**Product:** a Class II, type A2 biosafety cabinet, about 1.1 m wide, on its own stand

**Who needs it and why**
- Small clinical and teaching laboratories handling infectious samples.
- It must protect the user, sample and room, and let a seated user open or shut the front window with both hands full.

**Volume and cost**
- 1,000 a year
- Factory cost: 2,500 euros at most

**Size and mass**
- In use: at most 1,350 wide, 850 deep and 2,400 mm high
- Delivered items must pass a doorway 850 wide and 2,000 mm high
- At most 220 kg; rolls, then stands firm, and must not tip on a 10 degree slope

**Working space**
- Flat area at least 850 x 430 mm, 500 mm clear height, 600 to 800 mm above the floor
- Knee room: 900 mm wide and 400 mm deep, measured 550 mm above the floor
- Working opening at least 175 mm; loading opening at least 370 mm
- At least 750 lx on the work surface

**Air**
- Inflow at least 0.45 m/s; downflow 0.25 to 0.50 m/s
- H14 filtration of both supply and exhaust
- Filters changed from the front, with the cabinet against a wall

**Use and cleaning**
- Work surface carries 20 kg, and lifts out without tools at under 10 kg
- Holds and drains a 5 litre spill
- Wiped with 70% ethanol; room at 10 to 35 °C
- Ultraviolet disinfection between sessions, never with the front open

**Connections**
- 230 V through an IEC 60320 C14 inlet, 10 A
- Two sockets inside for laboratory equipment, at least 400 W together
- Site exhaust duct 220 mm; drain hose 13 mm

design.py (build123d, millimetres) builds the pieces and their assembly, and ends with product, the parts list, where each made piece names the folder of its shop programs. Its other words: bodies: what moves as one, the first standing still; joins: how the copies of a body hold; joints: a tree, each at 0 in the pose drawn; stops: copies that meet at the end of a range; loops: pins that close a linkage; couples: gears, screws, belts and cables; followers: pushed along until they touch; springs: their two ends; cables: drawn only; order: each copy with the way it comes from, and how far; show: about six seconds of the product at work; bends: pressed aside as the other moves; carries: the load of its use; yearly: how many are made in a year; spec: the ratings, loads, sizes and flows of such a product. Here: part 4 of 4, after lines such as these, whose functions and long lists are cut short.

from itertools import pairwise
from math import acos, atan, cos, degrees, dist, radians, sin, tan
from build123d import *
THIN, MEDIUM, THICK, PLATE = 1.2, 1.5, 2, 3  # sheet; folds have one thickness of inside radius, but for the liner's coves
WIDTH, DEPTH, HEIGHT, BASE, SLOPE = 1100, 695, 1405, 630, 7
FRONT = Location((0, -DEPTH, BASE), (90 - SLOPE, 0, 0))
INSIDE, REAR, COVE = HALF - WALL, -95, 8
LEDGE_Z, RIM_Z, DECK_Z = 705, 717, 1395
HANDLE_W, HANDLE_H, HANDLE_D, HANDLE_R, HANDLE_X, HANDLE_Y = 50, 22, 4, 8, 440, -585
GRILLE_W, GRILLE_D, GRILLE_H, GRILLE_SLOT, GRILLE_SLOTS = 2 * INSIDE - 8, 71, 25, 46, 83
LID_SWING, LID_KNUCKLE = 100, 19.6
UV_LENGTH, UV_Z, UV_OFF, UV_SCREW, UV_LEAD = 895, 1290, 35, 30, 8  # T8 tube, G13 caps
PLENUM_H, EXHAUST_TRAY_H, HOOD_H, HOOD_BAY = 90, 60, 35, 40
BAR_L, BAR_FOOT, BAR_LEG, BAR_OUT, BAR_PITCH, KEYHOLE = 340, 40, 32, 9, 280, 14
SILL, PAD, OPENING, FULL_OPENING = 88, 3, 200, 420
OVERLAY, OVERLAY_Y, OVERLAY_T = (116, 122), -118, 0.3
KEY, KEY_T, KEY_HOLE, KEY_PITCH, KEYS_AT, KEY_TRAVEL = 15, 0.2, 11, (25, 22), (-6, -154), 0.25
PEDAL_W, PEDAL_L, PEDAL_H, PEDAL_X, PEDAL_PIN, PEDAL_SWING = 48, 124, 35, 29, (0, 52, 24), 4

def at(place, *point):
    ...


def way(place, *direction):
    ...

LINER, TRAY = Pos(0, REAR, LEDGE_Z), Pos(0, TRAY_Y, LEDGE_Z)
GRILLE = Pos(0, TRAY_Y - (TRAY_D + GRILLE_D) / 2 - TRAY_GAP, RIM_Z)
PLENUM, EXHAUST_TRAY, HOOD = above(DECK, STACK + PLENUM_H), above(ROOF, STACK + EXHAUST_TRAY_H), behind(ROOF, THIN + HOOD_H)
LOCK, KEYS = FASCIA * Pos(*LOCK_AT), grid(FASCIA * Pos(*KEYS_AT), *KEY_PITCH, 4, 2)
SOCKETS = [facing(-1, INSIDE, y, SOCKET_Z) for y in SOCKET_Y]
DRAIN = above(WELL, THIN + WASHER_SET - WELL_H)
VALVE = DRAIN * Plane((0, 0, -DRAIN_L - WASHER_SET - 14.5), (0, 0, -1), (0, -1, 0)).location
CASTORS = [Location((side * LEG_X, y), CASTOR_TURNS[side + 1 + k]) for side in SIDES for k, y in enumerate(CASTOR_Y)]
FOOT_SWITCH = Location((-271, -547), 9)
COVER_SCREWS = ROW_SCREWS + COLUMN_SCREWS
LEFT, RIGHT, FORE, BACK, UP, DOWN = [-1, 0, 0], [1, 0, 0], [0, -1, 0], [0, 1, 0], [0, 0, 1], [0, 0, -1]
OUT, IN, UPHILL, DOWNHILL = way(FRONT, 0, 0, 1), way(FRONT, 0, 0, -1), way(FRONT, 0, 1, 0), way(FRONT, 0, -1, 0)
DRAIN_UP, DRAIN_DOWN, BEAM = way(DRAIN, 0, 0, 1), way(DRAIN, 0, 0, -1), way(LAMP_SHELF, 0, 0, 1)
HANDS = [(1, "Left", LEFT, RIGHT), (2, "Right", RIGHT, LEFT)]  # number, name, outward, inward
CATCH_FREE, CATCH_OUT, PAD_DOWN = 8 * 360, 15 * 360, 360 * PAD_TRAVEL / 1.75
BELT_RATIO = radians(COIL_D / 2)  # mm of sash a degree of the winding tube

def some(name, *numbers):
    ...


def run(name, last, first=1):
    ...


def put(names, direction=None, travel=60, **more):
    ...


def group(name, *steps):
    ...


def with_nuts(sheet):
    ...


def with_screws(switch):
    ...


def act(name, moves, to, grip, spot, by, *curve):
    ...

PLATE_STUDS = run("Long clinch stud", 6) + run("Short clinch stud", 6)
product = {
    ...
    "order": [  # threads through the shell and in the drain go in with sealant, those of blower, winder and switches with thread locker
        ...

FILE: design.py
        put(["Drain valve-1", "Valve lever-1"] + run("Valve seat", 2), DRAIN_DOWN), put("Hose barb-1", DRAIN_DOWN), put("Pressure tap-3", UP), put("Pressure tap-4", DOWN),
        group("exhaust filter", put("Exhaust filter-1"), put("Exhaust gasket-1", UP), put("Exhaust gasket-2", DOWN)),
        group("supply filter", put("Supply filter-1"), put("Supply gasket-1", DOWN), put("Supply gasket-2", UP)),
        group("sleeve", put("Duct sleeve-1"), put("Hose clip-1", DOWN), put("Hose clip-2", UP)),
        group("exhaust tray", *with_nuts("Exhaust tray-1"), put("Press bar-3", LEFT), put("Press bar-4", RIGHT), put("Exhaust collar-3", DOWN),
              put(run("Tray stop", 2), DOWN), put(some("Tray stop", 3, 4), UP), put(["Pressure tap-2", "Cable clip-16"], DOWN), put("Hose filter-2", RIGHT),
              put("@sleeve", DOWN), put("@exhaust filter", UP)),
        group("riser", *with_nuts("Riser-1"), put("Riser cheek-1", FORE), put("Riser cheek-2", BACK), put("Exhaust collar-2", UP)),
        group("plenum", *with_nuts("Plenum-1"), put("Press bar-1", LEFT), put("Press bar-2", RIGHT), put("@riser", UP),
              put(["Blower-1", "Blower wheel-1"], RIGHT, 500), put(run("Blower screw", 4), RIGHT, 400), put(["Pressure tap-1", "Cable clip-15"], UP), put("Hose filter-1", RIGHT)),
        group("damper", *with_nuts("Damper-1")), put("@damper", path=[[0, 0, -120], [0, -700, 0]]), put(run("Damper screw", 2), UP),
        put(run("Filter spacer", 8, 5), DOWN), put(run("Filter screw", 8, 5), DOWN, 120),
        put("@exhaust tray", path=[[0, -KEYHOLE, 0], [0, 0, -118], [0, -700, 0]]),
        put("@supply filter", path=[[0, 0, 40], [0, -700, 0]]), put(run("Filter spacer", 4), UP),
        put("@plenum", path=[[0, 0, 8], [0, -700, 0]], aside={name: [0, 0, 40] for name in ["Duct sleeve-1", *run("Hose clip", 2)]}),
        put(run("Filter screw", 4), UP, 120),
        group("front plate", put("Front plate-1"), put(run("Gland", 9) + some("Cable clip", 13, 14), OUT), put(run("Gland nut", 9), IN)),
        put("Front gasket-1", OUT), put(run("Plate spacer", len(COVER_SCREWS)), OUT), put("@front plate", OUT), put(run("Plate screw", len(COVER_SCREWS)), OUT),
        put("Diffuser-1", path=[[0, 0, -60], [0, -700, 0]]), put(run("Diffuser screw", 4), DOWN),
        *[put([f"Socket-{k}", f"Socket lid-{k}", f"Lid spring-{k}"], LEFT) for k in (1, 2)], put(run("Fitting screw", 8), LEFT),
        put(run("UV holder", 2), FORE), put(run("Fitting screw", 12, 9), FORE),
        put("UV lamp-1", FORE, 600, turn={"at": [0, REAR - UV_OFF, UV_Z], "axis": RIGHT, "angle": 90}),
        put(some("Blind grommet", 1, 2), LEFT), put(some("Blind grommet", 3, 4), RIGHT),

        put("Sash wiper-1", OUT), put("Sill pad-1", UPHILL), put(run("Sash buffer", 2), DOWNHILL), put("Earth tag-6", OUT), put("Lock washer-6", OUT), put("Stud nut-16", OUT),
        group("sash", put("Sash-1"), put("Sash interlayer-1", OUT), put("Sash-2", OUT),
              put(run("Buckle sleeve", 4), OUT), put(some("Buckle pad", 1, 2), OUT), put(some("Buckle pad", 3, 4), IN),
              put(["Striker-1", "Buckle-1"], OUT), put(some("Buckle", 2, 3), IN), put(run("Buckle screw", 4), IN), put(run("Buckle nut", 4), OUT),
              put("Sash guide-1", LEFT), put("Sash guide-2", RIGHT)),
        put("@sash", OUT), put(run("Jamb spacer", 6), OUT),
        group("idler bracket", put("Idler bracket-1"), put("Idler bush-1", LEFT)),
        group("winder", put("Winding tube-1"), put(["Sash motor-1", "Motor drive-1"], LEFT, 550), put("Idler-1", RIGHT),
              put(some("Drive screw", 1, 2), OUT), put(some("Drive screw", 3, 4), IN), put(run("Wound belt", 2), in_place="wound"),
              put("Motor bracket-1", LEFT), put("@idler bracket", RIGHT)),
        put("@winder", OUT, 100), put(run("Bracket screw", 4), OUT, 100),
        *[step for (k, hand, outward, _), switches in zip(HANDS, ({1: "Interlock bracket-1", 3: "Switch bracket-2"}, {2: "Switch bracket-1"})) for step in (
            group(f"{hand} jamb", put(f"{hand} jamb-1"), put([f"Catch keeper-{k}", *switches.values()], OUT), *[fit for n in switches for fit in with_screws(n)]),
            put(f"@{hand} jamb", path=[way(FRONT, 0, 0, 10), [80 * outward[0], 0, 0]]))],
        put(run("Jamb screw", 6), OUT), put(run("Screw cap", 2), OUT),
        # The gas springs are clipped on their studs at full length, once the panel hangs and is held open
        *[step for k, _, outward, inward in HANDS for step in (
            put([f"Gas spring tube-{k}", f"Gas spring rod-{k}"] + some("Ball stud", k, k + 2), outward), put(some("Ball stud nut", k, k + 2), inward, 20))],

        group("control board", put("Control board-1"), put(["Display-1", "Infrared receiver-1"], FORE), put("Buzzer-1", BACK),
              *[put([f"Tact switch-{k}", f"Tact button-{k}"], FORE) for k in range(1, 9)]),
        *[group(f"lug {k}", *with_nuts(f"Catch lug-{k}")) for k in (1, 2)],
        *[group(f"lamp bracket {k}", put(f"Lamp bracket-{k}"), put(some("Short stud", k, k + 2), BEAM)) for k in (1, 2)],
        group("fascia", *with_nuts("Fascia-1"), *[put(f"@{name} {k}", BACK, 100) for name in ("lug", "lamp bracket") for k in (1, 2)],
              put(run("Board stud", 5) + ["Short stud-9"], BACK, 100), *[put(name, BACK, 100) for name in ("Earth tag-5", "Lock washer-5", "Stud nut-15")],
              put("Overlay-1", FORE), put("Display window-1", FORE), put(run("Board spacer", 5), BACK, 100),
              put("@control board", BACK, 100), put(run("Board nut", 5), BACK, 100), put(run("Key cap", 8), FORE), put(run("Lamp clip", 4), BEAM, 25),
              put(run("Stud nut", 10, 7), BEAM, 30), put(run("LED lamp", 2), BEAM, 25), put(["Key switch-1", "Contact block-1", "Key-1"], FORE),
              put("Key switch nut-1", BACK, 100), put("Spare key-1", FORE), put("Key ring-1", in_place="opened")),
        group("mounting plate", put("Mounting plate-1"), put(PLATE_STUDS, OUT)),
        group("hinge bar", *with_nuts("Hinge bar-1")),

        group("panel", put("Front panel-1"), put("@hinge bar", IN, 100), put(run("Strut lug", 2) + run("Short stud", 8, 5), IN, 100), put("@mounting plate", IN, 100),
              put("@fascia", DOWNHILL), put(run("Fascia screw", 4), UPHILL), put(run("Board spacer", 11, 6), IN, 100),
              put(["Power board-1", "Power supply-1", "UV ballast-1", "Line filter-1"] + run("Earth tag", 4) + run("Cable clip", 12), IN, 100), put(run("Lock washer", 4), IN, 100),
              put(run("Board nut", 11, 6) + run("Stud nut", 6) + run("Stud nut", 14, 11), IN, 100),
              *[put([f"Fixed leaf-{k}", f"Moving leaf-{k}"], UPHILL) for k in (1, 2)], put(run("Hinge screw", 8, 5), UPHILL),
              put(["Mains inlet-1", "Pedal connector-1"], UPHILL), put("Connector nut-1", DOWNHILL)),
        put("@panel", OUT, 150), put(run("Hinge screw", 4), UPHILL),
        *[put(name, outward) for k, _, outward, _ in HANDS for name in (f"Catch screw-{k}", f"Hole plug-{6 + k}")],
        group("tray", put("Work tray-1"), put(run("Tray stiffener", 2), DOWN), put(run("Tray handle", 2), UP)),
        put("Intake grille-1", path=[[0, 0, 60], [0, -200, 0]]), put("@tray", path=[[0, 0, 60], [0, -700, 0]]),
        put(["Foot switch-1", "Up pedal-1", "Down pedal-1"] + run("Pedal spring", 2), FORE, 300),
    ],
    "show": [
        {"light": True, "seconds": 0.5},
        {"move": {"up pedal": PEDAL_SWING}, "seconds": 0.3},
        {"move": {"winder": (FULL_OPENING - OPENING) / BELT_RATIO}, "seconds": 1.5},
        {"move": {"up pedal": 0, "down pedal": PEDAL_SWING}, "seconds": 0.3},
        {"move": {"winder": -OPENING / BELT_RATIO}, "seconds": 2},
        {"move": {"up pedal": PEDAL_SWING, "down pedal": 0}, "seconds": 0.3},
        {"move": {"winder": 0}, "seconds": 1},
        {"move": {"up pedal": 0, "blower": 720}, "seconds": 0.6},
    ],
    "carries": [{"on": ["Work tray-1"], "newtons": 230}],
    "spec": {
        "size": [WIDTH, 750, 2150], "grams": 190000, "volts": 230, "watts": 1100,
        "mates": [["Drain coupling-1", "G1/2"]],
        "wetted": ["Work tray-1", "Intake grille-1", "Liner-1", "Sump-1", "Left wall foot-1", "Right wall foot-1", "Sash-1", "Drain coupling-1", "Drain gasket-1", "Valve gasket-1"],
        "meets": ["water", "ethanol"], "range_c": [10, 35],
        "flows": [{"of": "water", "bar": 0.01, "in": at(DRAIN, 0, 0, -2), "out": at(VALVE, 60), "open": {"drain": 90}, "shut": {"drain": 0}, "bore": 8},
                  {"of": "air", "bar": 0.003, "in": at(GRILLE, 0, 0, -30), "out": at(PLENUM, 0, 0, -PLENUM_H / 2), "bore": 40}],
        "work": [{"drive": "winder", "by": "motor", "out": "sash", "travel": FULL_OPENING, "newtons": 120, "rated": 10000}],
        "loads": [{"on": "Work tray-1", "newtons": 230, "way": DOWN, "at": at(TRAY, 0, 0, MEDIUM)}, {"joint": "winder", "newton_metres": 10}],
        "acts": [
            act("turn the key", "key", 90, "Key-1", at(LOCK, 0, 0, 20), ["detent of the key switch"], (0, 40), (45, 120), (60, 30), (90, 60)),
            act("pedal to run the sash", "up pedal", PEDAL_SWING, "Up pedal-1", at(FOOT_SWITCH, -PEDAL_X, -50, PEDAL_H - 5),
                ["Pedal spring-1"], (0, 10), (PEDAL_SWING, 20)),
            act("key press", "button 1", KEY_TRAVEL, "Key cap-1", at(KEYS[0], 0, 0, OVERLAY_T + KEY_T), ["snap dome of the switch", "flexing of the membrane"], (0, 0.5), (0.15, 4.3), (KEY_TRAVEL, 3.5)),
            act("open a socket", "lid 1", LID_SWING, "Socket lid-1", at(SOCKETS[0], 0, -28, 15), ["Lid spring-1"], (0, 1.1), (LID_SWING, 4)),
            act("lift", "tray", 60, "Tray handle-1", [-HANDLE_X, HANDLE_Y, LEDGE_Z + MEDIUM + HANDLE_H], [], (0, 72), (60, 72)),
            act("lift the grille", "grille", 60, "Intake grille-1", at(GRILLE, 0, GRILLE_D / 2 - 5), [], (0, 12), (60, 12)),
            act("open the drain", "drain", 90, "Valve lever-1", at(VALVE, 0, -80, 42), [[seat, "Valve lever-1"] for seat in run("Valve seat", 2)], (0, 25), (10, 15), (45, 11), (90, 15)),
            act("lower a castor's pad", "level 2", PAD_DOWN, "Castor thumbwheel-2", at(CASTORS[1], -19, 0, 51),
                [["Castor pad-2", "Castor housing-2"], "weight of the cabinet on the thread"], (0, 30), (820, 30), (1000, 600), (PAD_DOWN, 600)),
        ],
    },
}
